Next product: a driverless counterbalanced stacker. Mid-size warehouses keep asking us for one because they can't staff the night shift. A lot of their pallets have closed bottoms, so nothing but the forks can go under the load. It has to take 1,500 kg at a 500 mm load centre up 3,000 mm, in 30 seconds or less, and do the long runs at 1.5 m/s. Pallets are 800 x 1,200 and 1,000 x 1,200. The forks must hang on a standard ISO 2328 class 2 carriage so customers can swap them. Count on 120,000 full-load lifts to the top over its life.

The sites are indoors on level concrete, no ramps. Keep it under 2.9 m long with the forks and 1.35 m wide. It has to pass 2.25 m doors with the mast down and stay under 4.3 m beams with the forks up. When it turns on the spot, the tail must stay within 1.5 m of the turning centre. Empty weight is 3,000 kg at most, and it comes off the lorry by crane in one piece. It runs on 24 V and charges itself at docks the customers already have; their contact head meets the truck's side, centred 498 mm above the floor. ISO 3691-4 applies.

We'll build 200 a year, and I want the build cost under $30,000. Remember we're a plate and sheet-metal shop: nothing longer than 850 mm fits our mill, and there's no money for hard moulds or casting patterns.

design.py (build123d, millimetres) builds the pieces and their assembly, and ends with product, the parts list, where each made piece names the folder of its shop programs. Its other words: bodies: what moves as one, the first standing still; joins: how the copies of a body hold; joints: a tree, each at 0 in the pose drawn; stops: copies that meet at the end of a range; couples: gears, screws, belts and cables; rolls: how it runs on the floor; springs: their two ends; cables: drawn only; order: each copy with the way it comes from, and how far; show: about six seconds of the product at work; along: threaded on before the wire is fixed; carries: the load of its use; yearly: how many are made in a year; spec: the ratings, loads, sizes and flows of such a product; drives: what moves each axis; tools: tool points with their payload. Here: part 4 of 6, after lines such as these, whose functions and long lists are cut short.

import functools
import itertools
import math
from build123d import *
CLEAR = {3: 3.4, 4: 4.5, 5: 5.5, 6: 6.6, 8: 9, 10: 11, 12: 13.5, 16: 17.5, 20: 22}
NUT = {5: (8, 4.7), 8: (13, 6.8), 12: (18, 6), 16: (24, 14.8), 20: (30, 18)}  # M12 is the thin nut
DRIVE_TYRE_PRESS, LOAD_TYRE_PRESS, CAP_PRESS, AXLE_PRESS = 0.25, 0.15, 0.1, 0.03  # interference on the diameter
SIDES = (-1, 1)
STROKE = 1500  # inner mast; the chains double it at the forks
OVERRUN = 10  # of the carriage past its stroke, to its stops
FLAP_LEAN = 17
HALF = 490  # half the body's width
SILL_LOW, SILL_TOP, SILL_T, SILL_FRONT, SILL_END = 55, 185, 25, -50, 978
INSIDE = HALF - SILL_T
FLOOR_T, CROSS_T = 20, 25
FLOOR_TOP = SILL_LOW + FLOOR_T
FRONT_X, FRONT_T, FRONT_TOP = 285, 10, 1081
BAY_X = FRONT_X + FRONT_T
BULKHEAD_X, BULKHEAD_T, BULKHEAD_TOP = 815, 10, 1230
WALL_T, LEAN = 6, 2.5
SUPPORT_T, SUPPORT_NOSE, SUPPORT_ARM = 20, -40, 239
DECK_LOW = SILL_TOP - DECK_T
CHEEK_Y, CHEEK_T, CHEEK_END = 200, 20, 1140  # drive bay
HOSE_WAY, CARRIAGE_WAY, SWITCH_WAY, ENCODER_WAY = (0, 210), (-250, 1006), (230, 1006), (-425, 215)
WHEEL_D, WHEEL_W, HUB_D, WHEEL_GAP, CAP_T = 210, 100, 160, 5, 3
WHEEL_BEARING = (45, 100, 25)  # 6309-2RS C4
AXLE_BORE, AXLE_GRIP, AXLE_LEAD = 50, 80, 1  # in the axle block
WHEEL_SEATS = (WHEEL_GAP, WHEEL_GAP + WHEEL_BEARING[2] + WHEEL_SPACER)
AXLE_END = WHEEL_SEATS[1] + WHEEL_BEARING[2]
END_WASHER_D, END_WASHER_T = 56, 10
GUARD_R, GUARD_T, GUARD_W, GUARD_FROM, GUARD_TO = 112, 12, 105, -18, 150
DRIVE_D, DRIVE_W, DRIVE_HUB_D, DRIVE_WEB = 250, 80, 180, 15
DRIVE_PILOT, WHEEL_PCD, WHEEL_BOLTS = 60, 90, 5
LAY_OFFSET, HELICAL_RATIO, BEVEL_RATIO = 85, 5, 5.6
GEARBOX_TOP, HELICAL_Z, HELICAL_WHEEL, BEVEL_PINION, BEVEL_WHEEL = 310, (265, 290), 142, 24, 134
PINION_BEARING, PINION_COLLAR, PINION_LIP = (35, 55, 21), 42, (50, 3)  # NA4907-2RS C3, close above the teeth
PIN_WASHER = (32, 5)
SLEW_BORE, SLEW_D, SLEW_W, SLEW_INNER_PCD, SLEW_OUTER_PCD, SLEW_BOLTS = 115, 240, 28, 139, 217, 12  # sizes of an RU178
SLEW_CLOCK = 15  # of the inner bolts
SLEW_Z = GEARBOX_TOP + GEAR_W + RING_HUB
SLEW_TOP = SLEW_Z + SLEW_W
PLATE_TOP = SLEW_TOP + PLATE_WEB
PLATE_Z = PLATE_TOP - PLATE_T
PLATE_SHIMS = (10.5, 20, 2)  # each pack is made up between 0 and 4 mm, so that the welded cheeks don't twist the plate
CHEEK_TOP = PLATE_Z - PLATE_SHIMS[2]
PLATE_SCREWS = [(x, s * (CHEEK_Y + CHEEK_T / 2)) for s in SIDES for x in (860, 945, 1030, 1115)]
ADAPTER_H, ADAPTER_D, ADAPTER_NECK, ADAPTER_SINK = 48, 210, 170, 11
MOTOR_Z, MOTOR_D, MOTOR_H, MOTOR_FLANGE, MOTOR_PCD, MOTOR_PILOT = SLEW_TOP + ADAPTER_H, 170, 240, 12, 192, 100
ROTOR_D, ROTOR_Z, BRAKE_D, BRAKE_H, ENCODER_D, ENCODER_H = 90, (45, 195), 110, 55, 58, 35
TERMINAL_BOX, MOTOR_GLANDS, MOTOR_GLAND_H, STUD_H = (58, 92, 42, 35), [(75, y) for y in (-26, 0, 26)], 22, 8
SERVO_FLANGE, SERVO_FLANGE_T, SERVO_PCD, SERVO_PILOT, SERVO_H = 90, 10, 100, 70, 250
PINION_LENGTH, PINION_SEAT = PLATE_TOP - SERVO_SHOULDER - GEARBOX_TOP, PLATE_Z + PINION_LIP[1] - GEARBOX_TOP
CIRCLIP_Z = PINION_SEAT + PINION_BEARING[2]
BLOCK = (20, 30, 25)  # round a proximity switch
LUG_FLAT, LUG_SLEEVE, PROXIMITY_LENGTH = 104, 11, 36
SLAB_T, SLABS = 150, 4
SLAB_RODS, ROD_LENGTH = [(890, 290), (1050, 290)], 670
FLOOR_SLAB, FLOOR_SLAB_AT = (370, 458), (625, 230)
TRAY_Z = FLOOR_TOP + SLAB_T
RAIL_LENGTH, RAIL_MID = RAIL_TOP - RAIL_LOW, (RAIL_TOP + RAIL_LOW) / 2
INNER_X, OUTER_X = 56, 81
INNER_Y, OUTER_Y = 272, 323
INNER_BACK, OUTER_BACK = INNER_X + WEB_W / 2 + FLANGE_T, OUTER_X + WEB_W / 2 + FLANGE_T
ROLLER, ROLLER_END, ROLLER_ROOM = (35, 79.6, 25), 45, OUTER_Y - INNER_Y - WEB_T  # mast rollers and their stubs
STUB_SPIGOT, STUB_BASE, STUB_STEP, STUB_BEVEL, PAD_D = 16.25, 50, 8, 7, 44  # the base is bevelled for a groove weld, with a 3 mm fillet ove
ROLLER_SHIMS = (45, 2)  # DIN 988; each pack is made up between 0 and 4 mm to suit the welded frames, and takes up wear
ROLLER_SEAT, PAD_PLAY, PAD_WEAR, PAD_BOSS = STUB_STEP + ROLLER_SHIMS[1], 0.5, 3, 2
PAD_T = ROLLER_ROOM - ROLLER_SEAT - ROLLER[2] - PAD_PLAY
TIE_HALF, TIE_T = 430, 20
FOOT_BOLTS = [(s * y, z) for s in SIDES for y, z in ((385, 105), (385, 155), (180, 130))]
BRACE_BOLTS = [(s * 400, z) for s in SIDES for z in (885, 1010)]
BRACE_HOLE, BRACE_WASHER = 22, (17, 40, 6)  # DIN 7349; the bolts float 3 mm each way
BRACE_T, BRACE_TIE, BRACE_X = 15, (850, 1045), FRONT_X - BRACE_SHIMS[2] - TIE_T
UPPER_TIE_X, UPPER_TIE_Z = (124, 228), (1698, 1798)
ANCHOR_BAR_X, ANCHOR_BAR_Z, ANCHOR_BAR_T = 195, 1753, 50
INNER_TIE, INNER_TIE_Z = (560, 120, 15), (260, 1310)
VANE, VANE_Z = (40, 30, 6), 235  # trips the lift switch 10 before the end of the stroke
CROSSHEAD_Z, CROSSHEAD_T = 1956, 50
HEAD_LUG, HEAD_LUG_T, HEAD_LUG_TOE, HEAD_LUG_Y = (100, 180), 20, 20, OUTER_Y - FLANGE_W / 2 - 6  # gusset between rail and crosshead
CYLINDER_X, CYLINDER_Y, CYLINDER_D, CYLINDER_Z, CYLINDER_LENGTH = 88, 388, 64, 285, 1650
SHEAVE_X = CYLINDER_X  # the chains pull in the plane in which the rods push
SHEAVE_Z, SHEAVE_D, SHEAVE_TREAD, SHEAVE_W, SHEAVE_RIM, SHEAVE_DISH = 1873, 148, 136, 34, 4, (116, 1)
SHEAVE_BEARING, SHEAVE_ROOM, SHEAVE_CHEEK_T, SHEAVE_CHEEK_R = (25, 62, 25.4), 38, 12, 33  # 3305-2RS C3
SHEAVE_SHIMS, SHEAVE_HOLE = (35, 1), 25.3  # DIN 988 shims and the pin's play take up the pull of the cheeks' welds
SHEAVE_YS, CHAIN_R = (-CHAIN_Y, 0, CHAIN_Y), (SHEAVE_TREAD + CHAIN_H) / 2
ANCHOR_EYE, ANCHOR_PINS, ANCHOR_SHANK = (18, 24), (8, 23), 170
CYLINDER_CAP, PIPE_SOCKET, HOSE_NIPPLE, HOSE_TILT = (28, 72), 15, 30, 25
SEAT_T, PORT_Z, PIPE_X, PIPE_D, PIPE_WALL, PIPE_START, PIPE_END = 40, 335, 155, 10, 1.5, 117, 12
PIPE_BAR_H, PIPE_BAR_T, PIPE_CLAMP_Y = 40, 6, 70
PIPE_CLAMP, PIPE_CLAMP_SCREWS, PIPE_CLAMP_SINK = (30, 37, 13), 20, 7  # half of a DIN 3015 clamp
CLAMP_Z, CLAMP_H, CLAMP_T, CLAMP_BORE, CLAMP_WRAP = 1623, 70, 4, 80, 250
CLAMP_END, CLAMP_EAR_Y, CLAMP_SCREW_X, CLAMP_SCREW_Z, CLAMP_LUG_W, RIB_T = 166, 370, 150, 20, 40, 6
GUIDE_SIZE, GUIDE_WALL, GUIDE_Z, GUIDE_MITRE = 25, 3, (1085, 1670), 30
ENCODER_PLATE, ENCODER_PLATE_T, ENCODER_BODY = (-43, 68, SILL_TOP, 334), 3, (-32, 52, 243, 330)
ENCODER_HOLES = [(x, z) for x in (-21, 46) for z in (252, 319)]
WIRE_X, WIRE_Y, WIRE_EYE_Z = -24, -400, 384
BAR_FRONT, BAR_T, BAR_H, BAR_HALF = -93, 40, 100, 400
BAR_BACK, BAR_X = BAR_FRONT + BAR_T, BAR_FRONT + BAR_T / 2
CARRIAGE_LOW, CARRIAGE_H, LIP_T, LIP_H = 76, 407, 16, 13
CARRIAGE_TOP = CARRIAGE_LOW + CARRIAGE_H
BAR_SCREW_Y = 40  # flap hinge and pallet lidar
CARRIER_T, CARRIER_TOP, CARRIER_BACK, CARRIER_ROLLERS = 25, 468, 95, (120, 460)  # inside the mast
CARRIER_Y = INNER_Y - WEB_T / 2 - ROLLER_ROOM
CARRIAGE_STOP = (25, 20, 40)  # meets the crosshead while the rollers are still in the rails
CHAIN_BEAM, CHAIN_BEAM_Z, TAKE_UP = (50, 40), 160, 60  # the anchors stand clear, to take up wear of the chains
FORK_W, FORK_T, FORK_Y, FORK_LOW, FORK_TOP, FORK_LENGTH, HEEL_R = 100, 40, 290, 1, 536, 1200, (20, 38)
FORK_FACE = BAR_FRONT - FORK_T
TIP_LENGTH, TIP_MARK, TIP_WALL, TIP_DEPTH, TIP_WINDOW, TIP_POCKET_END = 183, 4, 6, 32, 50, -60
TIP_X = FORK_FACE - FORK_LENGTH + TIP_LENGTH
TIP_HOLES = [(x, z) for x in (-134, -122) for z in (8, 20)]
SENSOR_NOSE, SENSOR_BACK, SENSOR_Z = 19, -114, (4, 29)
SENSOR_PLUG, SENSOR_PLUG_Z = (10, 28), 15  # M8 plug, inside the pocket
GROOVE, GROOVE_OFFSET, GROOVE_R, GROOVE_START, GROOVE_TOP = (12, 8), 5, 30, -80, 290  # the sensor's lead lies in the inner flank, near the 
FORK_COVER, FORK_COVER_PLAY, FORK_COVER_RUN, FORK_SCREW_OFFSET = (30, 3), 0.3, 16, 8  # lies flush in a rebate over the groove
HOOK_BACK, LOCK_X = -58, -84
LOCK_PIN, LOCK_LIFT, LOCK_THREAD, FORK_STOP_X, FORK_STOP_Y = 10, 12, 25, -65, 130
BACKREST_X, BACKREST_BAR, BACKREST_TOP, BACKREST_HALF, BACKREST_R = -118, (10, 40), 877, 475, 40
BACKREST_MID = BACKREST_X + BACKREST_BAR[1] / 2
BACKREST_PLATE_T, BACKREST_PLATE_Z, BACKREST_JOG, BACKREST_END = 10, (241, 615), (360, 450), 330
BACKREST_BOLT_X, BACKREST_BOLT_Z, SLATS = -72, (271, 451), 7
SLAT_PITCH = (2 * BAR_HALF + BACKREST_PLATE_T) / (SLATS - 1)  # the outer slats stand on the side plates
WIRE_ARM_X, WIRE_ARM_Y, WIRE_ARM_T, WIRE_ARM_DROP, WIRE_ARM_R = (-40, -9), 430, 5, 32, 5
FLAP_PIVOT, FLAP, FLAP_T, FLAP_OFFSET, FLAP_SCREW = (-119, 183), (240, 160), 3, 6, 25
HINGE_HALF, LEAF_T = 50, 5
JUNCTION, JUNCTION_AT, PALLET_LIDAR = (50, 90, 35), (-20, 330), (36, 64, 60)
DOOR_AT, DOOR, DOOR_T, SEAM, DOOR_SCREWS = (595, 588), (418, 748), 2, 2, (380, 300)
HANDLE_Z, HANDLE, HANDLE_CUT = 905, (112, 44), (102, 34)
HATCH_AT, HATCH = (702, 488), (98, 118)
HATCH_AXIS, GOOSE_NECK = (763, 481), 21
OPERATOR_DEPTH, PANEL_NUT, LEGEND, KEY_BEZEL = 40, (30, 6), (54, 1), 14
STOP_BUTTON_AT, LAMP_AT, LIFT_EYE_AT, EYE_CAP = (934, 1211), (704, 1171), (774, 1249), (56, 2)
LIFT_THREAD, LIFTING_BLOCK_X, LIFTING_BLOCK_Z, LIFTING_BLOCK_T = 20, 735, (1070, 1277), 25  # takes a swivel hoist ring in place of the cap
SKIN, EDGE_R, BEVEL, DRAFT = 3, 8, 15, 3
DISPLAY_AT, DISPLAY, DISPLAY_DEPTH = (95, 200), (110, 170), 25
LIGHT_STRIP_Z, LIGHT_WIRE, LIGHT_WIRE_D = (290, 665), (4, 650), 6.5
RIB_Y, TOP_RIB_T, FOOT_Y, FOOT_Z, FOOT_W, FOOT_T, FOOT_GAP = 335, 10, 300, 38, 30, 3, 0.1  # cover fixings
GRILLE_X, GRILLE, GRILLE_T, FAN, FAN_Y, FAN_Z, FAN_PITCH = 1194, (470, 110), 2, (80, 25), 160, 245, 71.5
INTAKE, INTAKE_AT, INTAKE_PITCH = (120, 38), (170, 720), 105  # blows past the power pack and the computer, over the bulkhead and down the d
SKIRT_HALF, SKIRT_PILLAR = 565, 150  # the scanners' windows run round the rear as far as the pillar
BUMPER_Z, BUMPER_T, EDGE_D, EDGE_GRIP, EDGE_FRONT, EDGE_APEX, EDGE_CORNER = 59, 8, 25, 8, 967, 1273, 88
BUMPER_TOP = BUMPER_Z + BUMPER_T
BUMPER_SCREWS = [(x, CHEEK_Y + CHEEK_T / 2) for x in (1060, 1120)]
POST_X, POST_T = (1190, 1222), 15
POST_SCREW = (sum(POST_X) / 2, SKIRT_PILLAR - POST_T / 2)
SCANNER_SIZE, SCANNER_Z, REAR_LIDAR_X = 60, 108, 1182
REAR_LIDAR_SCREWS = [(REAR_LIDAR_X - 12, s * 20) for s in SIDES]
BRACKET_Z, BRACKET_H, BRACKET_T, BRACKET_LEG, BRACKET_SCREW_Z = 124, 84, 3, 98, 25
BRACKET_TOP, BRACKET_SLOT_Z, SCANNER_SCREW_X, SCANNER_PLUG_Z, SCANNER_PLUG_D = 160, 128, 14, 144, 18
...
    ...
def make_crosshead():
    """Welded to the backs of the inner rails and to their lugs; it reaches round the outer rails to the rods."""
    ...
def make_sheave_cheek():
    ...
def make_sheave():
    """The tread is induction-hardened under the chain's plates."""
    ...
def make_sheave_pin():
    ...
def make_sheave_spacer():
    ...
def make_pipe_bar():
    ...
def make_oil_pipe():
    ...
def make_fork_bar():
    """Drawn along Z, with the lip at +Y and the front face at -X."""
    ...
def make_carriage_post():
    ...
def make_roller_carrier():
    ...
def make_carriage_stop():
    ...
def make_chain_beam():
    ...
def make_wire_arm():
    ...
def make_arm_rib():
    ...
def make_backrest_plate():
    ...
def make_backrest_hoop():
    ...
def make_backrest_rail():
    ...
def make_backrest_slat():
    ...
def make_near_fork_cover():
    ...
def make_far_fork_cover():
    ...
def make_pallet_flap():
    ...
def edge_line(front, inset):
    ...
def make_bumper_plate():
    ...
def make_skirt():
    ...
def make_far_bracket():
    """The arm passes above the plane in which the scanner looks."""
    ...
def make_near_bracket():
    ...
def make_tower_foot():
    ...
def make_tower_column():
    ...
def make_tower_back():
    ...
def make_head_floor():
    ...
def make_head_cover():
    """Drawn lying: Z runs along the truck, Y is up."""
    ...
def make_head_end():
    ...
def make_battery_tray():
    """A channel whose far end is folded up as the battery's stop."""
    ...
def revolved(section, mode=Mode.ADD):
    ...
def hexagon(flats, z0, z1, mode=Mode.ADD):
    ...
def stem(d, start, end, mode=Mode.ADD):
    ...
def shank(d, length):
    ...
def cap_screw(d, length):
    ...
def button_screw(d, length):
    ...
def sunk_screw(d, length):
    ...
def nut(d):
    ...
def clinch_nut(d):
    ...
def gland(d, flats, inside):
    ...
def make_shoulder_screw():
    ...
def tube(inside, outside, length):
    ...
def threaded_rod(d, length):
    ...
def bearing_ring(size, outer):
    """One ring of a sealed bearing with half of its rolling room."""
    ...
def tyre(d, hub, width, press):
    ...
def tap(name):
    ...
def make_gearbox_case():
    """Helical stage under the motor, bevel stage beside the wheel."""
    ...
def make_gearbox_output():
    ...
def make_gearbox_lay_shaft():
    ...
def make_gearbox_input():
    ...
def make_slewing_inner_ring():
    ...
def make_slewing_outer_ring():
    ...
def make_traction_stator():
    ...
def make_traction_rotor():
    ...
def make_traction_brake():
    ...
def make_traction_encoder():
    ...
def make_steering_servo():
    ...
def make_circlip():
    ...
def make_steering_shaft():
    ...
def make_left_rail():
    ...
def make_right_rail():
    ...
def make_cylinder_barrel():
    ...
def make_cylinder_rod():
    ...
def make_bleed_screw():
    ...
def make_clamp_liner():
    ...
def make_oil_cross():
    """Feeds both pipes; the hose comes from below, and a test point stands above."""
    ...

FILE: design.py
def make_oil_elbow():
    """Its standpipe, along -X, goes into the cylinder's union; its own union faces -Y."""
    standpipe, end, way = PIPE_START - PIPE_X, -PIPE_END - PIPE_SOCKET, PIPE_D - 2 * PIPE_WALL
    with BuildPart() as p:
        Box(14, 14, 14)
        stem(PIPE_D, (0, 0, 0), (standpipe, 0, 0))
        stem(14, (0, 0, 0), (0, -PIPE_END, 0))
        stem(2 * PIPE_D, (0, -PIPE_END, 0), (0, end, 0))
        stem(way, (way / 2 + 0.5, 0, 0), (standpipe, 0, 0), Mode.SUBTRACT)
        stem(way - 0.5, (0, 0, 0), (0, end, 0), Mode.SUBTRACT)
        stem(PIPE_D, (0, -PIPE_END, 0), (0, end, 0), Mode.SUBTRACT)
    return p.part


def make_pressure_sensor():
    with BuildPart() as p:
        boss(14, -SENSOR_THREAD, 0)
        hexagon(22, 0, 10)
        boss(21, 10, SENSOR_LENGTH - 12)
        boss(12, 10, SENSOR_LENGTH)
    return p.part


def make_pipe_clamp():
    width, length, high = PIPE_CLAMP
    with BuildPart() as p:
        block(-width / 2, width / 2, -length / 2, length / 2, 0, high)
        stem(PIPE_D, (-width, 0, 0), (width, 0, 0), Mode.SUBTRACT)
        with Locations(*[(0, s * PIPE_CLAMP_SCREWS / 2, high) for s in SIDES]):
            CounterBoreHole(CLEAR[6] / 2, 5.5, PIPE_CLAMP_SINK)
    return p.part


def make_chain_anchor():
    with BuildPart() as p:
        with BuildSketch(Plane.XZ):
            Rectangle(ANCHOR_EYE[0], ANCHOR_PINS[1], align=(Align.CENTER, Align.MIN))
            with Locations((0, ANCHOR_PINS[1])):
                Circle(ANCHOR_EYE[0] / 2)
            holes([(0, z) for z in ANCHOR_PINS], 8)
        extrude(amount=ANCHOR_EYE[1] / 2, both=True)
        boss(16, -ANCHOR_SHANK, 0)
    return p.part


def make_height_encoder():
    front, back, low, top = ENCODER_BODY
    with BuildPart() as p:
        block(front, back, -INSIDE, WIRE_Y + 15, low, top)
        with BuildSketch(Plane.XZ.offset(-WIRE_Y)):
            Outline([(WIRE_X - 4, top), (WIRE_X + 28, top), (WIRE_X + 3, WIRE_EYE_Z - 17), (WIRE_X + 3, WIRE_EYE_Z), (WIRE_X - 4, WIRE_EYE_Z)])
            with Locations((WIRE_X, WIRE_EYE_Z)):
                Circle(6.5)
                Circle(2.5, mode=Mode.SUBTRACT)
        extrude(amount=5, both=True)
        tap("Height encoder")
    return p.part


def forged_fork(name, s):
    """Forged in one to the tip, and drawn lying on its side. The sensor's pocket is milled from below, and the groove and its rebate from the flank toward s in Z."""
    blade, lip, tip = FORK_LOW + FORK_T, BAR_FRONT + LIP_T + 2, TIP_X - TIP_LENGTH
    with BuildPart() as p:
        with BuildSketch():
            Outline([(tip, FORK_LOW), (BAR_FRONT, FORK_LOW, HEEL_R[1] - 2), (BAR_FRONT, blade), (HOOK_BACK, blade, 5), (HOOK_BACK, CARRIAGE_LOW + LIP_H - 2), (lip, CARRIAGE_LOW + LIP_H - 2),
                     (lip, CARRIAGE_LOW - 3, 2), (BAR_FRONT, CARRIAGE_LOW - 3, 2), (BAR_FRONT, CARRIAGE_TOP), (lip, CARRIAGE_TOP, 2), (lip, CARRIAGE_TOP - LIP_H + 2),
                     (HOOK_BACK, CARRIAGE_TOP - LIP_H + 2), (HOOK_BACK, CARRIAGE_TOP + 8), (LOCK_X + 14, FORK_TOP), (FORK_FACE, FORK_TOP, 3), (FORK_FACE, blade, HEEL_R[0]),
                     (TIP_X + TIP_MARK, blade), (TIP_X, blade - TIP_MARK, 2), (TIP_X - TIP_MARK, blade), (tip, blade)])
            holes([(BAR_FRONT, CARRIAGE_TOP)], 7)
        extrude(amount=FORK_W / 2, both=True)
        block(tip + TIP_WALL, TIP_X + TIP_POCKET_END, FORK_LOW, FORK_LOW + TIP_DEPTH, TIP_WALL - FORK_W / 2, FORK_W / 2 - TIP_WALL, Mode.SUBTRACT)
        block(tip, tip + TIP_WALL, FORK_LOW, FORK_LOW + TIP_DEPTH, -TIP_WINDOW / 2, TIP_WINDOW / 2, Mode.SUBTRACT)
        with BuildSketch(Plane.XY.offset(s * FORK_W / 2)):
            Outline(REBATE)
        extrude(amount=FORK_COVER[1], dir=(0, 0, -s), mode=Mode.SUBTRACT)
        with BuildSketch(Plane.XY.offset(s * FORK_W / 2)):
            Outline(band([*GROOVE_LINE[:2], (*GROOVE_LINE[2], 10), (HOOK_BACK, GROOVE_TOP)], GROOVE[0], GROOVE[0] / 2 - 1))
        extrude(amount=FORK_COVER[1] + GROOVE[1], dir=(0, 0, -s), mode=Mode.SUBTRACT)
        with Locations(*[(TIP_X + x, FORK_LOW + z, FORK_W / 2) for x, z in TIP_HOLES]):
            sunk_hole(3, TIP_WALL)
        stem(LOCK_PIN + 0.2, (LOCK_X, CARRIAGE_TOP - 1, 0), (LOCK_X, FORK_TOP, 0), Mode.SUBTRACT)
        tap(name)
    return p.part


def make_near_fork():
    return forged_fork("Near fork", -1)


def make_far_fork():
    return forged_fork("Far fork", 1)


def make_fork_lock():
    """Its hexagon and the pin's knob stand free above the fork's shank."""
    with BuildPart() as p:
        boss(16, -LOCK_THREAD, 0)
        hexagon(19, 0, 8)
        bore(LOCK_PIN + 2.2, 2 - LOCK_THREAD, 8 - LOCK_THREAD + LOCK_LIFT)
        Hole(LOCK_PIN / 2 + 0.05)
    return p.part


def make_lock_pin():
    tip = CARRIAGE_TOP - FORK_TOP - LIP_H + 2
    with BuildPart() as p:
        revolved([(0, tip), (LOCK_PIN / 2, tip, 1), (LOCK_PIN / 2, 9), (9, 9), (9, 18), (14, 23), (14, 30, 4), (0, 30)])
        boss(LOCK_PIN + 2, 2 - LOCK_THREAD, 8 - LOCK_THREAD)
    return p.part


def make_fork_sensor():
    nose, (low, top) = -TIP_LENGTH - SENSOR_NOSE, SENSOR_Z
    with BuildPart() as p:
        with BuildSketch(Plane.XZ):
            Outline([(nose, low, 2), (SENSOR_BACK, low), (SENSOR_BACK, top), (-TIP_LENGTH, top), (nose, top - 5, 2)])
        extrude(amount=TIP_WINDOW / 2 - 1, both=True)
        block(TIP_HOLES[0][0] - 8, SENSOR_BACK, TIP_WALL - FORK_W / 2, 0, low, top)
        stem(SENSOR_PLUG[0], (SENSOR_BACK, 0, SENSOR_PLUG_Z), (SENSOR_BACK + SENSOR_PLUG[1], 0, SENSOR_PLUG_Z))
        tap("Fork sensor")
    return p.part


def make_flap_hinge():
    """The fixed half, which holds the spring and the switch."""
    bar, back = CARRIAGE_LOW + BAR_H - FLAP_PIVOT[1], BAR_BACK - FLAP_PIVOT[0] - 8
    with BuildPart() as p:
        block(0, back, -HINGE_HALF, HINGE_HALF, bar, bar + EAR_T)
        stem(2 * FLAP_OFFSET - 1, (0, -HINGE_HALF, 0), (0, HINGE_HALF, 0))
        block(-FLAP_OFFSET, 14, -HINGE_HALF / 2 - 0.2, HINGE_HALF / 2 + 0.2, bar, FLAP_OFFSET, Mode.SUBTRACT)
        block(14, back, -12, 12, bar, bar + 18)
        block(14, 20, -12, 12, -FLAP_SCREW - 8, bar)
        block(LEAF_T - FLAP_OFFSET, 20, -12, 12, -FLAP_SCREW - 8, -FLAP_SCREW)
        stem(5.1, (0, -HINGE_HALF, 0), (0, HINGE_HALF, 0), Mode.SUBTRACT)
        with Locations(*[(BAR_X - FLAP_PIVOT[0], s * BAR_SCREW_Y) for s in SIDES]):
            Hole(CLEAR[5] / 2)
    return p.part


def make_flap_leaf():
    with BuildPart() as p:
        stem(5, (0, -HINGE_HALF, 0), (0, HINGE_HALF, 0))
        stem(2 * FLAP_OFFSET, (0, -HINGE_HALF / 2, 0), (0, HINGE_HALF / 2, 0))
        block(-FLAP_OFFSET, LEAF_T - FLAP_OFFSET, -HINGE_HALF / 2, HINGE_HALF / 2, -FLAP_SCREW, 0)
        block(-FLAP_OFFSET, LEAF_T - FLAP_OFFSET, -HINGE_HALF, HINGE_HALF, -FLAP_SCREW - 8, 8 - FLAP_SCREW)
        with Locations(Rot(0, -FLAP_LEAN, 0)):  # stop finger, which lies on the fixed half when the flap stands out
            block(0, 20, 14, 24, CARRIAGE_LOW + BAR_H + EAR_T - FLAP_PIVOT[1], 1)
        tap("Flap leaf")
    return p.part


def unit(size, studs=(), screw=5):
    """A boxed unit on two ears, with its studs."""
    width, length, high = size
    with BuildPart() as p:
        with BuildSketch():
            RectangleRounded(20, length + 4 * EAR, 4)
            holes(ears(size), CLEAR[screw])
        extrude(amount=EAR_T)
        with BuildSketch():
            RectangleRounded(width, length, 4)
        extrude(amount=high)
        chamfer(p.edges().group_by(Axis.Z)[-1], 2)
        for at in studs:
            boss(14, high, high + STUD_H, *at)
    return p.part


def make_door_handle():
    width, high = HANDLE_CUT[0] - 0.4, HANDLE_CUT[1] - 0.4
    with BuildPart() as p:
        with BuildSketch():
            RectangleRounded(*HANDLE, 2)
        extrude(amount=2.5)
        block(-width / 2, width / 2, -high / 2, high / 2, -20, 0)
        block(-20, 20, -high / 2 - 0.7, high / 2 + 0.7, -DOOR_T - 1.5, -DOOR_T)
        block(2 - width / 2, width / 2 - 2, 2 - high / 2, high / 2 - 2, -18, 2.5, Mode.SUBTRACT)
        block(-width / 2, width / 2, high / 2 - 10, high / 2, 0, 2.5)
    return p.part


def make_hatch_hinge():
    door = HATCH_AXIS[1] + DOOR_T - HALF
    with BuildPart() as p:
        block(-8, 9, door, door + 2, -36, 36)
        for s in SIDES:
            boss(10, *sorted((s * 20.2, s * 36)))
            block(-5, 5, door, 0, *sorted((s * 20.2, s * 36)))
        Hole(5.1 / 2)
    return p.part


def make_hatch_arm():
    """The goose neck that swings the hatch out of its opening."""
    door = HATCH_AXIS[1] + DOOR_T - HALF
    with BuildPart() as p:
        with BuildSketch():
            Circle(GOOSE_NECK + 1.5)
            Circle(GOOSE_NECK - 1.5, mode=Mode.SUBTRACT)
            Outline([(1.5, 0), (1.5, 30), (-30, 30), (-30, door), (-12, door)], mode=Mode.INTERSECT)
            Outline([(-1.5, 0), (1.5, 0), (1.5, GOOSE_NECK), (-1.5, GOOSE_NECK)])
            Outline([(-45, door), (1 - GOOSE_NECK, door), (1 - GOOSE_NECK, door + 2), (-45, door + 2)])
            Circle(4)
        extrude(amount=20, both=True)
        boss(5, -36, 36)
    return p.part


def make_hatch_catch():
    with BuildPart() as p:
        block(-16, 14, -12, 12, -10, 0)
    return p.part


def hole_plug(d, wall):
    r = d / 2
    with BuildPart() as p:
        revolved([(0, 0), (r - 1.5, 0), (r - 1.5, -wall - 3), (r - 0.5, -wall - 3), (r + 0.6, -wall), (r - 0.1, -wall), (r - 0.1, 0), (r + 3, 0), (r + 3, 2, 1.5), (0, 2)])
    return p.part


def make_eye_cap():
    """Keeps the hoist ring's thread clean."""
    r, high = EYE_CAP[0] / 2, EYE_CAP[1]
    with BuildPart() as p:
        revolved(shank(LIFT_THREAD, WALL_T + LIFT_THREAD) + [(LIFT_THREAD / 2, 0), (r, 0), (r, high, 1.5), (0, high)])
        hexagon(8, high - 6, high, Mode.SUBTRACT)
    return p.part


def operator(head, grip=None, flutes=0):
    """A 22 mm panel device; head is its section in front of the panel."""
    with BuildPart() as p:
        revolved([(0, -OPERATOR_DEPTH), (10, -OPERATOR_DEPTH), (10, -18), (11, -18), (11, 0), *head])
        if grip:
            block(*grip)
        for at in ring(2 * max(c[0] for c in head) + 2, flutes):
            bore(4, 12, 22, *at)
    return p.part


def make_stop_button():
    return operator([(15, 0), (15, 5), (19, 6), (19, 19, 3), (0, 22)], flutes=16)


def make_side_lamp():
    return operator([(26, 0), (26, 14, 10), (0, 18)])

def make_mode_selector():
    return operator([(15, 0), (15, 9, 1), (0, 9)], (-12, 12, -3, 3, 8, 15))


def make_start_button():
    return operator([(14.5, 0), (14.5, 6, 1), (11, 6), (11, 8, 1), (0, 8)])


def make_key_switch():
    return operator([(14, 0), (14, KEY_BEZEL, 2), (0, KEY_BEZEL)])


def make_keys():
    """The key in its lock, with the spare key on its ring."""
    with BuildPart() as p:
        with BuildSketch(Plane.XZ):
            Outline([(-5, 0), (5, 0), (10, 6, 2), (10, 24, 4), (-10, 24, 4), (-10, 6, 2)])
            with Locations(Pos(26, 25) * Rot(0, 0, -10)):
                Outline([(0, -9, 4), (24, -9, 4), (26, -4), (46, -3), (48, 0), (46, 3), (26, 4), (24, 9, 4), (0, 9, 4)])
        extrude(amount=1.2, both=True)
        with Locations((17, 0, 23)):
            Torus(12, 1)
    return p.part


def make_display():
    with BuildPart() as p:
        with BuildSketch():
            RectangleRounded(*DISPLAY, 6)
        extrude(amount=3)
        with BuildSketch():
            RectangleRounded(DISPLAY[0] - 13, DISPLAY[1] - 13, 8)
        extrude(amount=-DISPLAY_DEPTH)
        block(5.5 - DISPLAY[0] / 2, DISPLAY[0] / 2 - 5.5, -15, 15, -SKIN - 2, -SKIN)
    return p.part


def make_light_strip():
    with BuildPart() as p:
        with BuildSketch(Plane.XY.offset(LIGHT_STRIP_Z[0])):
            Outline(both_halves([(0, 8), (5, 8, 3)]))
        extrude(amount=LIGHT_STRIP_Z[1] - LIGHT_STRIP_Z[0])
    return p.part


def make_safety_edge():
    line = rounded_line(edge_line(EDGE_FRONT, EDGE_D / 2))
    with BuildPart() as p:
        with BuildSketch(Plane(line @ 0, z_dir=line % 0)):
            Circle(EDGE_D / 2)
        sweep(path=line)
        with BuildSketch():
            Outline(edge_line(EDGE_FRONT - 1, EDGE_D - EDGE_GRIP))
        extrude(amount=BUMPER_T / 2, both=True, mode=Mode.SUBTRACT)
    return p.part


def scanner(name, high):
    with BuildPart() as p:
        with BuildSketch():
            RectangleRounded(SCANNER_SIZE, SCANNER_SIZE, 5)
        extrude(amount=high)
        revolved([(0, 0), (21, 0), (20, -28, 3), (0, -28)])
        tap(name)
    return p.part


def make_corner_scanner():
    return scanner("Corner scanner", SCANNER_SIZE)


def make_rear_lidar():
    return scanner("Rear lidar", DECK_LOW - SCANNER_Z)


def fan(name, size, depth):
    with BuildPart() as p:
        with BuildSketch():
            RectangleRounded(size, size, 4)
            Circle(size / 2 - 2, mode=Mode.SUBTRACT)
            Circle(size / 5)
            with PolarLocations(size / 3, 7):
                Rectangle(0.37 * size, 5, rotation=25)
        extrude(amount=depth)
        tap(name)
    return p.part


def make_fan():
    return fan("Fan", *FAN)


def make_intake_fan():
    return fan("Intake fan", *INTAKE)


def make_speaker():
    with BuildPart() as p:
        with BuildSketch():
            RectangleRounded(FAN[0], FAN[0], 4)
        extrude(amount=FAN[1])
        revolved([(0, 0), (36, 0), (10, 14), (0, 14)], Mode.SUBTRACT)
        tap("Speaker")
    return p.part


def make_navigation_lidar():
    with BuildPart() as p:
        with BuildSketch():
            RectangleRounded(*LIDAR[:2], 8)
        extrude(amount=-LIDAR[2])
        boss(30, 0, LIDAR_WINDOW[2])
        revolved([(0, LIDAR_WINDOW[2]), (38, LIDAR_WINDOW[2]), (38, LIDAR_WINDOW[2] + 7, 3), (20, LIDAR_WINDOW[2] + 12, 60), (0, LIDAR_WINDOW[2] + 12)])
        tap("Navigation lidar")
    return p.part


def make_lidar_window():
    low, top, high = LIDAR_WINDOW
    with BuildPart() as p:
        revolved([(low / 2 - 3, 0), (low / 2, 0), (top / 2, high), (top / 2 - 3, high)])
    return p.part


def make_spotlight():
    """A finned cone behind its bezel, on a tilting foot."""
    fin = [(28, -12), (25, -46, 30), (9, -71, 8)]
    with BuildPart() as lamp:
        revolved([(0, -2), (26, -2), (26, 0), (30, 0), (30, -6), (22, -6), (22, -12), (14, -26, 20), (9, -60, 4), (0, -60)])
        for turn in (0, 60, 120):
            with BuildSketch(Plane.XZ.rotated((0, 0, turn))):
                Outline(mirrored(fin))
            extrude(amount=1.5, both=True)
    with BuildPart() as p:
        add(SPOT_LENS * lamp.part)
        Box(*SPOT_FOOT, align=(Align.CENTER, Align.CENTER, Align.MAX))
        with BuildSketch(Plane.XZ):
            Outline([(-6, -2), (6, -2), (4, -10), (18, -24, 6), (8, -40), (-6, -26), (-1, -12)])
        extrude(amount=12, both=True)
        for d, x, z in ((6.5, 8, -25), (4, 11, -52)):  # pivot and locking holes
            stem(d, (x, -30, z), (x, 30, z), Mode.SUBTRACT)
        tap("Spotlight")
    return p.part


def make_antenna():
    with BuildPart() as p:
        boss(8, -ANTENNA_STUD, 0)
        boss(12, 0, 16)
        stem(14, (0, -6, 16), (0, 48, 16))
        stem(8, (0, 48, 16), (0, 116, 16))
        stem(6, (0, 116, 16), (0, 126, 16))  # tip cap
        bore(4, 22, 24, y=26)  # end of the hinge pin
    return p.part


def make_battery():
    (width, length, high), (flange, near, far) = BATTERY, BATTERY_FLANGE
    with BuildPart() as p:
        with BuildSketch():
            RectangleRounded(width, length, 8)
        extrude(amount=high)
        chamfer(p.edges().group_by(Axis.Z)[-1], 3)
        block(-flange / 2, flange / 2, -length / 2 - near, length / 2 + far, 0, TRAY_T)
        with BuildSketch():
            with Locations(*[(x - DOOR_AT[0], y - BATTERY_Y) for x, y in BATTERY_SCREWS]):
                SlotOverall(CLEAR[8] + 2 * TRAY_PLAY + 1, CLEAR[8])
        extrude(amount=TRAY_T, mode=Mode.SUBTRACT)
        with BuildSketch(Plane.XY.offset(BATTERY_HANDLE_Z)):  # pull handle
            Strip(mirrored([(60, -length / 2), (60, -length / 2 - 45, 20)])[::-1], 10)
        extrude(amount=10, both=True)
        socket = (HATCH_AT[0] - DOOR_AT[0], -length / 2, HATCH_AT[1] - BATTERY_Z)
        stem(50, socket, (socket[0], socket[1] - 30, socket[2]))  # socket for charging by hand
        stem(42, socket, (socket[0], socket[1] - 30, socket[2]), Mode.SUBTRACT)
        with Locations((PLUG_AT[0] - DOOR_AT[0], PLUG_AT[1] - BATTERY_Y, high)):
            Box(PLUG[0], PLUG[1], 40, mode=Mode.SUBTRACT)
    return p.part


def make_battery_plug():
    with BuildPart() as p:
        block(-PLUG[0] / 2, PLUG[0] / 2, -PLUG[1] / 2, PLUG[1] / 2, -20, PLUG[2])
    return p.part


def make_power_pack():
    """Tank below the manifold, motor above; the lowering valve's coil stands out on the near side."""
    with BuildPart() as p:
        with BuildSketch():
            RectangleRounded(*TANK[:2], 20)
        extrude(amount=-TANK[2])
        boss(40, 0, 20, *FILLER_AT)
        block(BAY_X - PACK_AT[0], MANIFOLD_HALF, -MANIFOLD_HALF, MANIFOLD_HALF, 0, MANIFOLD_H)
        revolved([(0, MANIFOLD_H), (64, MANIFOLD_H), (64, MANIFOLD_H + PUMP_MOTOR_H, 8), (0, MANIFOLD_H + PUMP_MOTOR_H)])
        for at in PUMP_STUDS:
            boss(14, MANIFOLD_H, MANIFOLD_H + PUMP_MOTOR_H + STUD_H, *at)
        stem(38, (VALVE[0], 0, VALVE[2]), VALVE)
        stem(20, (HOSE_PORT[0], 0, HOSE_PORT[2]), HOSE_PORT)
        tap("Power pack")
    return p.part


def make_standoff():
    with BuildPart() as p:
        hexagon(5.5, 0, STANDOFF)
        boss(3, -6, 0)
        tap("Standoff")
    return p.part


def copies(piece, places):
    return [place * piece for place in places]


def on(places, points, z=0, turn=Pos()):
    """Points at height z of each of the places."""
    return [place * Pos(*at, z) * turn for place in places for at in points]


def raised(places, z, turn=Pos()):
    return on(places, [(0, 0)], z, turn)


def fitted(plate, size, at, studs):
    return plate * Pos(*at) * unit(size, studs)


def rails(s):
    """The outer rail on that side, and the same piece turned over as the inner rail on the other."""
    return [Pos(OUTER_X, s * OUTER_Y, RAIL_MID), Pos(INNER_X, -s * INNER_Y, RAIL_MID) * Rot(0, 180, 0)]


if __name__ == "__main__":
    cheek_y, stack_top = (SHEAVE_ROOM + SHEAVE_CHEEK_T) / 2, SILL_TOP + SLABS * SLAB_T
    rods = [(x, s * y) for s in SIDES for x, y in SLAB_RODS]
    walls, doors = sides(HALF - WALL_T, WALL_T), sides(HALF - DOOR_T, DOOR_T)
    wheel_bearings = [axle * Pos(0, 0, z) for axle in AXLES for z in WHEEL_SEATS]
    lock_nuts = [place * Pos(0, 0, -grip - k * NUT[16][1]) for k in (1, 2) for place, grip in zip(ANCHORS, 2 * [ANCHOR_BAR_T] + 2 * [TAKE_UP + CHAIN_BEAM[1]])]
    assembly = Compound(children=[
        # Chassis
        Pos(0, 0, SILL_LOW) * make_floor(),  # Floor-1
        *copies(make_sill(), sides(INSIDE, SILL_T)),  # Sill
        *copies(make_axle_block(), sides(HALF - AXLE_GRIP, AXLE_GRIP)),  # Axle block
        *copies(make_mast_support(), sides(INSIDE - SUPPORT_T, SUPPORT_T)),  # Mast support
        across(OUTER_BACK + TIE_T) * make_cross_plate(),  # Cross plate-1
        across(FRONT_X) * make_front_wall(),  # Front wall-1
        across(BULKHEAD_X) * make_bulkhead(),  # Bulkhead-1
        walls[0] * make_charging_wall(),  # Charging wall-1
        walls[1] * make_side_wall(),  # Side wall-1
        *copies(make_lifting_block(), sides(HALF - WALL_T - LIFTING_BLOCK_T, LIFTING_BLOCK_T)),  # Lifting block
        *copies(make_door_strip(), [outward(DOOR_AT, HALF - DOOR_T - WALL_T / 2, s) * Rot(0, 0, turn) for s in SIDES for turn in (0, 180)]),  # Door strip
        *copies(make_cheek(), sides(CHEEK_Y, CHEEK_T)),  # Cheek
        Pos(0, 0, DECK_LOW) * make_deck(),  # Deck-1
        *copies(make_recess_plate(), RECESSES),  # Recess plate
        *copies(make_bumper_post(), sides(SKIRT_PILLAR - POST_T, POST_T)),  # Bumper post
        Pos(0, 0, PLATE_Z) * make_drive_plate(),  # Drive plate-1
        *copies(tube(*PLATE_SHIMS), on([Pos()], PLATE_SCREWS, CHEEK_TOP)),  # Plate shim
        *copies(cap_screw(10, 70), on([Pos()], PLATE_SCREWS, PLATE_TOP)),  # Plate screw
        *copies(make_stop_block(), STEER_BLOCKS),  # Stop block
        *copies(cap_screw(10, 40), on([Pos()], BLOCK_SCREWS, PLATE_TOP + BLOCK[2])),  # Block screw
        *copies(make_stub_axle(), AXLES),  # Stub axle
        *copies(make_wheel_guard(), on(sides(HALF, GUARD_W), [(0, WHEEL_D / 2)])),  # Wheel guard
        Pos() * make_encoder_plate(),  # Encoder plate-1
        *copies(make_top_rib(), [side(s * RIB_Y) for s in SIDES]),  # Top rib
        *copies(make_hood_bracket(), [side(s * RIB_Y) for s in SIDES]),  # Hood bracket
        *copies(make_cover_foot(), map(cover_foot_place, FOOT_SCREWS)),  # Cover foot
        *copies(clinch_nut(5), raised(FOOT_SCREWS, -SKIN - FOOT_GAP - FOOT_T, OVER) + on([ON_SHELF], SHELF_UNIT_SCREWS, -SHELF_T, OVER)),  # Clinch nut
        across(GRILLE_X) * make_grille(),  # Grille-1
        Pos(TOWER_BASE_X, 0, BULKHEAD_TOP) * make_tower_base(),  # Tower base-1
        *copies(make_ledge(), [aim((BAY_X, 0, SHELF_Z - SHELF_T), FAR), aim((BULKHEAD_X, 0, SHELF_Z - SHELF_T), NEAR, LEFT)]),  # Ledge
        # Counterweight
        *copies(make_rear_weight(), [place for k in range(SLABS // 2) for place in flipped(SILL_TOP + k * SLAB_T, SLAB_T)]),  # Rear weight
        *copies(make_upper_weight(), [place for k in range(SLABS // 2, SLABS) for place in flipped(SILL_TOP + k * SLAB_T, SLAB_T)]),  # Upper weight
        *copies(threaded_rod(20, ROD_LENGTH), on([Pos()], rods, DECK_LOW + ROD_LENGTH - 27)),  # Weight rod
        *copies(tube(21, 37, 3), on([Pos()], rods, stack_top) + on([Pos()], rods, DECK_LOW, OVER)),  # Weight washer
        *copies(nut(20), on([Pos()], rods, stack_top + 3) + on([Pos()], rods, DECK_LOW - 3, OVER)),  # Weight nut
        *copies(make_floor_weight(), [Pos(FLOOR_SLAB_AT[0], s * FLOOR_SLAB_AT[1], FLOOR_TOP) for s in SIDES]),  # Floor weight
        *copies(cap_screw(20, 170), on([Pos()], FLOOR_BOLTS, TRAY_Z)),  # Weight bolt
        # Load wheels
        *copies(make_wheel_hub(), raised(AXLES, WHEEL_GAP)),  # Wheel hub
        *copies(tyre(WHEEL_D, HUB_D, WHEEL_W, LOAD_TYRE_PRESS), raised(AXLES, WHEEL_GAP)),  # Load tyre
        *copies(bearing_ring(WHEEL_BEARING, outer=False), wheel_bearings),  # Wheel inner ring
        *copies(bearing_ring(WHEEL_BEARING, outer=True), wheel_bearings),  # Wheel outer ring
        *copies(make_wheel_spacer(), raised(AXLES, WHEEL_GAP + WHEEL_BEARING[2])),  # Wheel spacer
        *copies(make_axle_washer(), raised(AXLES, AXLE_END) + AXLE_ENDS),  # Axle washer
        *copies(sunk_screw(12, 30), raised(AXLES, AXLE_END + END_WASHER_T) + raised(AXLE_ENDS, END_WASHER_T)),  # Axle screw
        *copies(make_hub_cap(), raised(AXLES, WHEEL_GAP + WHEEL_W - CAP_T)),  # Hub cap
        # Drive and steering
        STEERING * Pos(0, 0, SLEW_Z) * make_slewing_outer_ring(),  # Slewing outer ring-1
        STEERING * Pos(0, 0, SLEW_Z) * make_slewing_inner_ring(),  # Slewing inner ring-1
        *copies(sunk_screw(8, 45), on([STEERING], ring(SLEW_OUTER_PCD, SLEW_BOLTS), PLATE_TOP)),  # Slewing screw
        STEERING * Pos(0, 0, GEARBOX_TOP) * make_ring_gear(),  # Ring gear-1
        STEERING * make_gearbox_case(),  # Gearbox case-1
        STEERING * make_gearbox_input(),  # Gearbox input-1
        STEERING * Pos(0, LAY_OFFSET) * make_gearbox_lay_shaft(),  # Gearbox lay shaft-1
        DRIVE_AXLE * make_gearbox_output(),  # Gearbox output-1
        DRIVE_AXLE * make_drive_hub(),  # Drive hub-1
        DRIVE_AXLE * Pos(0, 0, -DRIVE_W / 2) * tyre(DRIVE_D, DRIVE_HUB_D, DRIVE_W, DRIVE_TYRE_PRESS),  # Drive tyre-1
        *copies(cap_screw(12, 35), on([DRIVE_AXLE], ring(WHEEL_PCD, WHEEL_BOLTS), DRIVE_W / 2 - DRIVE_WEB, OVER)),  # Wheel bolt
        STEERING * Pos(0, 0, SLEW_TOP) * make_motor_adapter(),  # Motor adapter-1
        *copies(cap_screw(8, 110), on([MOTOR], ring(SLEW_INNER_PCD, SLEW_BOLTS, SLEW_CLOCK), -ADAPTER_SINK)),  # Gearbox bolt
        LUG * make_lug_sleeve(),  # Lug sleeve-1
        LUG * Pos(0, 0, LUG_SLEEVE) * cap_screw(12, 25),  # Stop lug-1
        MOTOR * make_traction_stator(),  # Traction stator-1
        MOTOR * make_traction_rotor(),  # Traction rotor-1
        MOTOR * Pos(0, 0, MOTOR_H) * make_traction_brake(),  # Traction brake-1
        MOTOR * Pos(0, 0, MOTOR_H + BRAKE_H) * make_traction_encoder(),  # Traction encoder-1
        *copies(cap_screw(8, 30), on([MOTOR], ring(MOTOR_PCD, 4, 45), MOTOR_FLANGE)),  # Motor screw
        SERVO * make_steering_servo(),  # Steering servo-1
        SERVO * make_steering_shaft(),  # Steering shaft-1
        *copies(cap_screw(6, 25), on([SERVO], ring(SERVO_PCD, 4, 45), SERVO_FLANGE_T)),  # Servo screw
        PINION * make_pinion(),  # Pinion-1
        PINION * Pos(0, 0, PINION_SEAT) * bearing_ring(PINION_BEARING, outer=False),  # Pinion inner ring-1
        PINION * Pos(0, 0, PINION_SEAT) * bearing_ring(PINION_BEARING, outer=True),  # Pinion outer ring-1
        PINION * Pos(0, 0, CIRCLIP_Z) * make_circlip(),  # Circlip-1
        PINION * Pos(0, 0, CIRCLIP_Z) * make_bearing_spacer(),  # Bearing spacer-1
        *copies(make_end_washer(), raised(SHEAVES, cheek_y + SHEAVE_CHEEK_T / 2) + [PINION * OVER]),  # End washer
        *copies(sunk_screw(6, 16), raised(SHEAVES, cheek_y + SHEAVE_CHEEK_T / 2 + PIN_WASHER[1])),  # End screw
        PINION * OVER * Pos(0, 0, PIN_WASHER[1]) * sunk_screw(6, 50),  # Pinion screw-1
        *copies(threaded_rod(12, PROXIMITY_LENGTH), PROXIMITIES),  # Proximity switch
        *copies(nut(12), raised(STEER_BLOCKS + [LIFT_BLOCK], -BLOCK[0] / 2, OVER)),  # Switch nut
        # Mast
        *copies(make_left_rail(), rails(-1)),  # Left rail
        *copies(make_right_rail(), rails(1)),  # Right rail
        *copies(make_roller_stub(), ROLLERS),  # Roller stub
        *copies(tube(ROLLER[0] + 0.1, *ROLLER_SHIMS), raised(ROLLERS, STUB_STEP)),  # Roller shim
        *copies(bearing_ring(ROLLER, outer=False), raised(ROLLERS, ROLLER_SEAT)),  # Roller inner ring
        *copies(bearing_ring(ROLLER, outer=True), raised(ROLLERS, ROLLER_SEAT)),  # Roller
        *copies(make_thrust_pad(), raised(ROLLERS, ROLLER_SEAT + ROLLER[2])),  # Thrust pad
        *copies(sunk_screw(6, 20), raised(ROLLERS, ROLLER_SEAT + ROLLER[2] + PAD_T - PAD_WEAR)),  # Pad screw
        across(OUTER_BACK) * make_foot_tie(),  # Foot tie-1
        *copies(cap_screw(16, 45), on([across(OUTER_BACK)], FOOT_BOLTS, TIE_T + CROSS_T)),  # Foot bolt
        *copies(make_lower_brace(), sides(OUTER_Y - BRACE_T / 2, BRACE_T)),  # Lower brace
        *copies(make_upper_brace(), sides(OUTER_Y - BRACE_T / 2, BRACE_T)),  # Upper brace
        across(BRACE_X) * make_brace_tie(),  # Brace tie-1
        *copies(make_brace_shim(), on([across(BRACE_X + TIE_T)], BRACE_BOLTS)),  # Brace shim
        *copies(tube(*BRACE_WASHER), on([across(BAY_X)], BRACE_BOLTS)),  # Brace washer
        *copies(cap_screw(16, 40), on([across(BAY_X)], BRACE_BOLTS, BRACE_WASHER[2])),  # Brace bolt
        Pos(0, 0, UPPER_TIE_Z[0]) * make_upper_tie(),  # Upper tie-1
        Pos(0, 0, ANCHOR_BAR_Z) * make_anchor_bar(),  # Anchor bar-1
        LIFT_BLOCK * make_switch_block(),  # Switch block-1
        *copies(make_cylinder_seat(), flipped(CYLINDER_Z - SEAT_T, SEAT_T)),  # Cylinder seat
        *copies(make_clamp_lug(), flipped(CLAMP_Z)),  # Clamp lug
        Pos(CLAMP_END - GUIDE_SIZE / 2, CLAMP_LUG_W - CLAMP_EAR_Y, sum(GUIDE_Z) / 2) * make_cable_guide(),  # Cable guide-1
        *copies(make_inner_tie(), on([across(INNER_BACK)], [(0, z) for z in INNER_TIE_Z])),  # Inner tie
        across(INNER_BACK + INNER_TIE[2]) * Pos(SWITCH_WAY[0], VANE_Z) * make_lift_vane(),  # Lift vane-1
        *copies(make_head_lug(), [aim((INNER_BACK + HEAD_LUG_T / 2, s * HEAD_LUG_Y, CROSSHEAD_Z), (s, 0, 0), (0, s, 0)) for s in SIDES]),  # Head lug
        Pos(0, 0, CROSSHEAD_Z) * make_crosshead(),  # Crosshead-1
        Pos() * make_mast_head(),  # Mast head-1

        *copies(make_sheave_cheek(), [side(y + s * cheek_y) * Pos(SHEAVE_X, SHEAVE_Z) for y in SHEAVE_YS for s in SIDES]),  # Sheave cheek
        *copies(make_sheave(), SHEAVES),  # Sheave
        *copies(bearing_ring(SHEAVE_BEARING, outer=False), raised(SHEAVES, -SHEAVE_BEARING[2] / 2)),  # Sheave inner ring
        *copies(bearing_ring(SHEAVE_BEARING, outer=True), raised(SHEAVES, -SHEAVE_BEARING[2] / 2)),  # Sheave outer ring
        *copies(make_sheave_spacer(), [place * Pos(0, 0, z) for place in SHEAVES for z in (SHEAVE_SHIMS[1] - SHEAVE_ROOM / 2, SHEAVE_BEARING[2] / 2)]),  # Sheave spacer
        *copies(tube(SHEAVE_BEARING[0] + 0.1, *SHEAVE_SHIMS), [place * Pos(0, 0, z) for place in SHEAVES for z in (-SHEAVE_ROOM / 2, SHEAVE_ROOM / 2 - SHEAVE_SHIMS[1])]),  # Sheave shim
        *copies(make_sheave_pin(), SHEAVES),  # Sheave pin
        *copies(make_chain_anchor(), ANCHORS),  # Chain anchor
        *copies(nut(16), lock_nuts + raised(ANCHORS[2:], -TAKE_UP)),  # Anchor nut
        *copies(gland(16, 19, 9), GLANDS),  # Gland
        TENSIONER_PLACE * make_tensioner(),  # Tensioner-1
        *copies(make_cable_spring(), on([TENSIONER_PLACE], TENSIONER_HOLES)),  # Cable spring
        *copies(make_shoulder_screw(), SHOULDER_SCREWS),  # Shoulder screw
        # Hydraulics
        *copies(make_cylinder_barrel(), CYLINDERS),  # Cylinder barrel
        *copies(make_cylinder_rod(), CYLINDERS),  # Cylinder rod
        *copies(make_bleed_screw(), [cylinder * place for cylinder in CYLINDERS for place in BLEEDS]),  # Bleed screw
        *copies(cap_screw(12, 60), raised(CYLINDERS, -SEAT_T, OVER)),  # Cylinder screw
        *copies(sunk_screw(12, 70), raised(CYLINDERS, CROSSHEAD_Z + CROSSHEAD_T - CYLINDER_Z)),  # Rod screw
        *copies(make_cylinder_clamp(), flipped(CLAMP_Z)),  # Cylinder clamp
        *copies(make_clamp_rib(), flipped(CLAMP_Z)),  # Clamp rib
        *copies(make_clamp_liner(), on(flipped(CLAMP_Z), [(CYLINDER_X, CYLINDER_Y)])),  # Clamp liner
        *copies(cap_screw(8, 20), [outward((CLAMP_SCREW_X, CLAMP_Z + k * CLAMP_SCREW_Z), CLAMP_EAR_Y + CLAMP_T, s) for s in SIDES for k in SIDES]),  # Clamp screw
        *copies(make_oil_pipe(), [outward((PIPE_X, PORT_Z), PIPE_END, s) for s in SIDES]),  # Oil pipe
        *copies(make_oil_elbow(), on(flipped(PORT_Z), [(PIPE_X, CYLINDER_Y)])),  # Oil elbow
        OIL_CROSS * make_oil_cross(),  # Oil cross-1
        across(OUTER_BACK) * Pos(0, PORT_Z) * make_pipe_bar(),  # Pipe bar-1
        *copies(make_pipe_clamp(), [across(PIPE_X) * Pos(s * PIPE_CLAMP_Y, PORT_Z) * turn for turn in (OVER, Pos()) for s in SIDES]),  # Pipe clamp
        *copies(cap_screw(6, 25), on([across(PIPE_X)], grid((2 * PIPE_CLAMP_Y, PIPE_CLAMP_SCREWS), (0, PORT_Z)), PIPE_CLAMP[2] - PIPE_CLAMP_SINK)),  # Pipe screw
        PACK * make_power_pack(),  # Power pack-1
        PRESSURE_SENSOR * make_pressure_sensor(),  # Pressure sensor-1
        *copies(cap_screw(10, 25), on([across(FRONT_X)], PACK_SCREWS, 0, OVER)),  # Pack screw
        Pos() * make_height_encoder(),  # Height encoder-1
        *copies(sunk_screw(3, 10), on([side(-INSIDE)], ENCODER_HOLES, ENCODER_PLATE_T)),  # Encoder screw
        # Carriage and forks
        *copies(make_fork_bar(), [aim((BAR_X, 0, CARRIAGE_LOW), FAR), aim((BAR_X, 0, CARRIAGE_TOP), NEAR)]),  # Fork bar
        *copies(make_carriage_post(), [Pos(0, s * (BAR_HALF - BAR_T / 2)) for s in SIDES]),  # Carriage post
        *copies(make_roller_carrier(), sides(CARRIER_Y - CARRIER_T, CARRIER_T)),  # Roller carrier
        *copies(make_carriage_stop(), [Pos(CARRIER_BACK, s * (CARRIER_Y - CARRIER_T - CARRIAGE_STOP[1] / 2), CROSSHEAD_Z - STROKE - OVERRUN) for s in SIDES]),  # Carriage stop
        aim((SHEAVE_X - CHAIN_R, 0, CHAIN_BEAM_Z), NEAR) * make_chain_beam(),  # Chain beam-1
        across(WIRE_ARM_X[0]) * make_wire_arm(),  # Wire arm-1
        across(WIRE_X) * make_arm_rib(),  # Arm rib-1
        FORK_PLACES[0] * make_near_fork(),  # Near fork-1
        FORK_PLACES[1] * make_far_fork(),  # Far fork-1
        FORK_PLACES[0] * Pos(0, 0, -FORK_W / 2) * make_near_fork_cover(),  # Near fork cover-1
        FORK_PLACES[1] * Pos(0, 0, FORK_W / 2) * make_far_fork_cover(),  # Far fork cover-1
        *copies(sunk_screw(4, 10), [place * screw for place, screws in zip(FORK_PLACES, FLANK_SCREWS) for screw in screws]),  # Fork screw
        *copies(make_fork_lock(), LOCKS),  # Fork lock
        *copies(make_lock_pin(), LOCKS),  # Lock pin
        *copies(cap_screw(8, 12), [Pos(FORK_STOP_X, s * FORK_STOP_Y, CARRIAGE_TOP - LIP_H) for s in SIDES]),  # Fork stop
        *copies(make_fork_sensor(), TIPS),  # Fork sensor
        *copies(sunk_screw(3, 12), on([tip * side(-FORK_W / 2) for tip in TIPS], TIP_HOLES)),  # Sensor screw
        *copies(make_backrest_plate(), sides(BAR_HALF, BACKREST_PLATE_T)),  # Backrest plate
        across(BACKREST_MID) * make_backrest_hoop(),  # Backrest hoop-1
        aim((BACKREST_MID, BACKREST_HALF - BACKREST_BAR[0], BACKREST_PLATE_Z[1] + BACKREST_BAR[0] / 2), NEAR) * make_backrest_rail(),  # Backrest rail-1
        *copies(make_backrest_slat(), [Pos(BACKREST_MID, (k - (SLATS - 1) / 2) * SLAT_PITCH, BACKREST_PLATE_Z[1] + BACKREST_BAR[0]) for k in range(SLATS)]),  # Backrest slat
        *copies(cap_screw(12, 30), [outward((BACKREST_BOLT_X, z), BAR_HALF + BACKREST_PLATE_T, s) for s in SIDES for z in BACKREST_BOLT_Z]),  # Backrest bolt
        FLAP_HINGE * make_flap_hinge(),  # Flap hinge-1
        FLAP_HINGE * Rot(0, FLAP_LEAN, 0) * make_flap_leaf(),  # Flap leaf-1
        FLAP_PLACE * make_pallet_flap(),  # Pallet flap-1
        *copies(button_screw(4, 8), on([FLAP_PLACE], [(s * BAR_SCREW_Y, -FLAP_SCREW) for s in SIDES], FLAP_T)),  # Flap screw
        PALLET_LIDAR_PLACE * unit(PALLET_LIDAR),  # Pallet lidar-1
        *copies(cap_screw(5, 12), on([Pos(BAR_X, 0, CARRIAGE_LOW + BAR_H), PALLET_LIDAR_PLACE], ears(PALLET_LIDAR), EAR_T)),  # Bar screw
        JUNCTION_PLACE * unit(JUNCTION, JUNCTION_PORTS, 4),  # Junction box-1
        *copies(cap_screw(4, 12), on([JUNCTION_PLACE], ears(JUNCTION), EAR_T)),  # Junction screw
        # Bumper and scanners
        Pos(0, 0, BUMPER_Z) * make_bumper_plate(),  # Bumper plate-1
        Pos(0, 0, BUMPER_TOP) * make_skirt(),  # Skirt-1
        Pos(0, 0, BUMPER_Z + BUMPER_T / 2) * make_safety_edge(),  # Safety edge-1
        *copies(sunk_screw(8, 20), [aim((x, s * y, BUMPER_Z), DOWN) for x, y in BUMPER_SCREWS + [RECESS_SCREW, POST_SCREW] for s in SIDES]),  # Bumper screw
        Pos() * make_near_bracket(),  # Near bracket-1
        Pos() * make_far_bracket(),  # Far bracket-1
        *copies(button_screw(6, 12), on(RECESSES, [(s * BRACKET_SCREW_Z, 0) for s in SIDES], BRACKET_T)),  # Bracket screw
        *copies(make_corner_scanner(), SCANNERS),  # Corner scanner
        *copies(button_screw(4, 10), [seat * Pos(k * SCANNER_SCREW_X, s * (BRACKET_Z - SCANNER_Z), BRACKET_T) for s, seat in zip(SIDES, SCANNER_SEATS) for k in SIDES]),  # Scanner screw
        Pos(REAR_LIDAR_X, 0, SCANNER_Z) * make_rear_lidar(),  # Rear lidar-1
        *copies(cap_screw(4, 25), on([Pos()], REAR_LIDAR_SCREWS, SILL_TOP)),  # Rear lidar screw
        # Tower
        Pos(TOWER_BASE_X, 0, TOWER_LOW - TOWER_FOOT_T) * make_tower_foot(),  # Tower foot-1
        *copies(cap_screw(8, 16), on([Pos(TOWER_BASE_X, 0)], grid(TOWER_BOLTS), TOWER_LOW)),  # Tower bolt
        Pos(0, 0, TOWER_LOW) * make_tower_column(),  # Tower column-1
        Pos(0, 0, TOWER_LOW) * make_tower_back(),  # Tower back-1
        *copies(button_screw(4, 8), TOWER_SCREWS),  # Tower screw
        *copies(clinch_nut(4), raised(TOWER_SCREWS, -2 * TOWER_T, OVER) + on([CAB_PLACE], grid(CAB_SCREWS), CAB_T)),  # Tower nut
        *copies(make_antenna(), ANTENNAS),  # Antenna
        *copies(nut(8), raised(ANTENNAS, -TOWER_T, OVER)),  # Antenna nut
        Pos(CAB_X, 0, TOWER_TOP) * make_head_floor(),  # Head floor-1
        across(CAB_X - CAB[0] / 2) * Pos(0, CAB_Z) * make_head_cover(),  # Head cover-1
        *copies(make_head_end(), [CAB_PLACE * Rot(0, 0, turn) for turn in (0, 180)]),  # Head end
        *copies(button_screw(4, 8), on([CAB_PLACE], grid(CAB_SCREWS), -CAB_FLOOR_T, OVER)),  # Head end screw
        LIDAR_PLACE * make_navigation_lidar(),  # Navigation lidar-1
        LIDAR_PLACE * make_lidar_window(),  # Lidar window-1
        *copies(button_screw(4, 10), on([LIDAR_PLACE], grid((LIDAR_SCREWS, LIDAR_SCREWS)), CAB_T)),  # Lidar screw
        SPOTLIGHT * make_spotlight(),  # Spotlight-1
        *copies(button_screw(4, 10), on([SPOTLIGHT], [(0, s * SPOT_SCREW_Y) for s in SIDES], CAB_FLOOR_T)),  # Spotlight screw
        # Battery and electrics
        Pos(DOOR_AT[0], -FLOOR_SLAB[1], TRAY_Z) * make_battery_tray(),  # Battery tray-1
        *copies(sunk_screw(4, 16), on([Pos()], TRAY_SCREWS, TRAY_Z + TRAY_T)),  # Tray screw
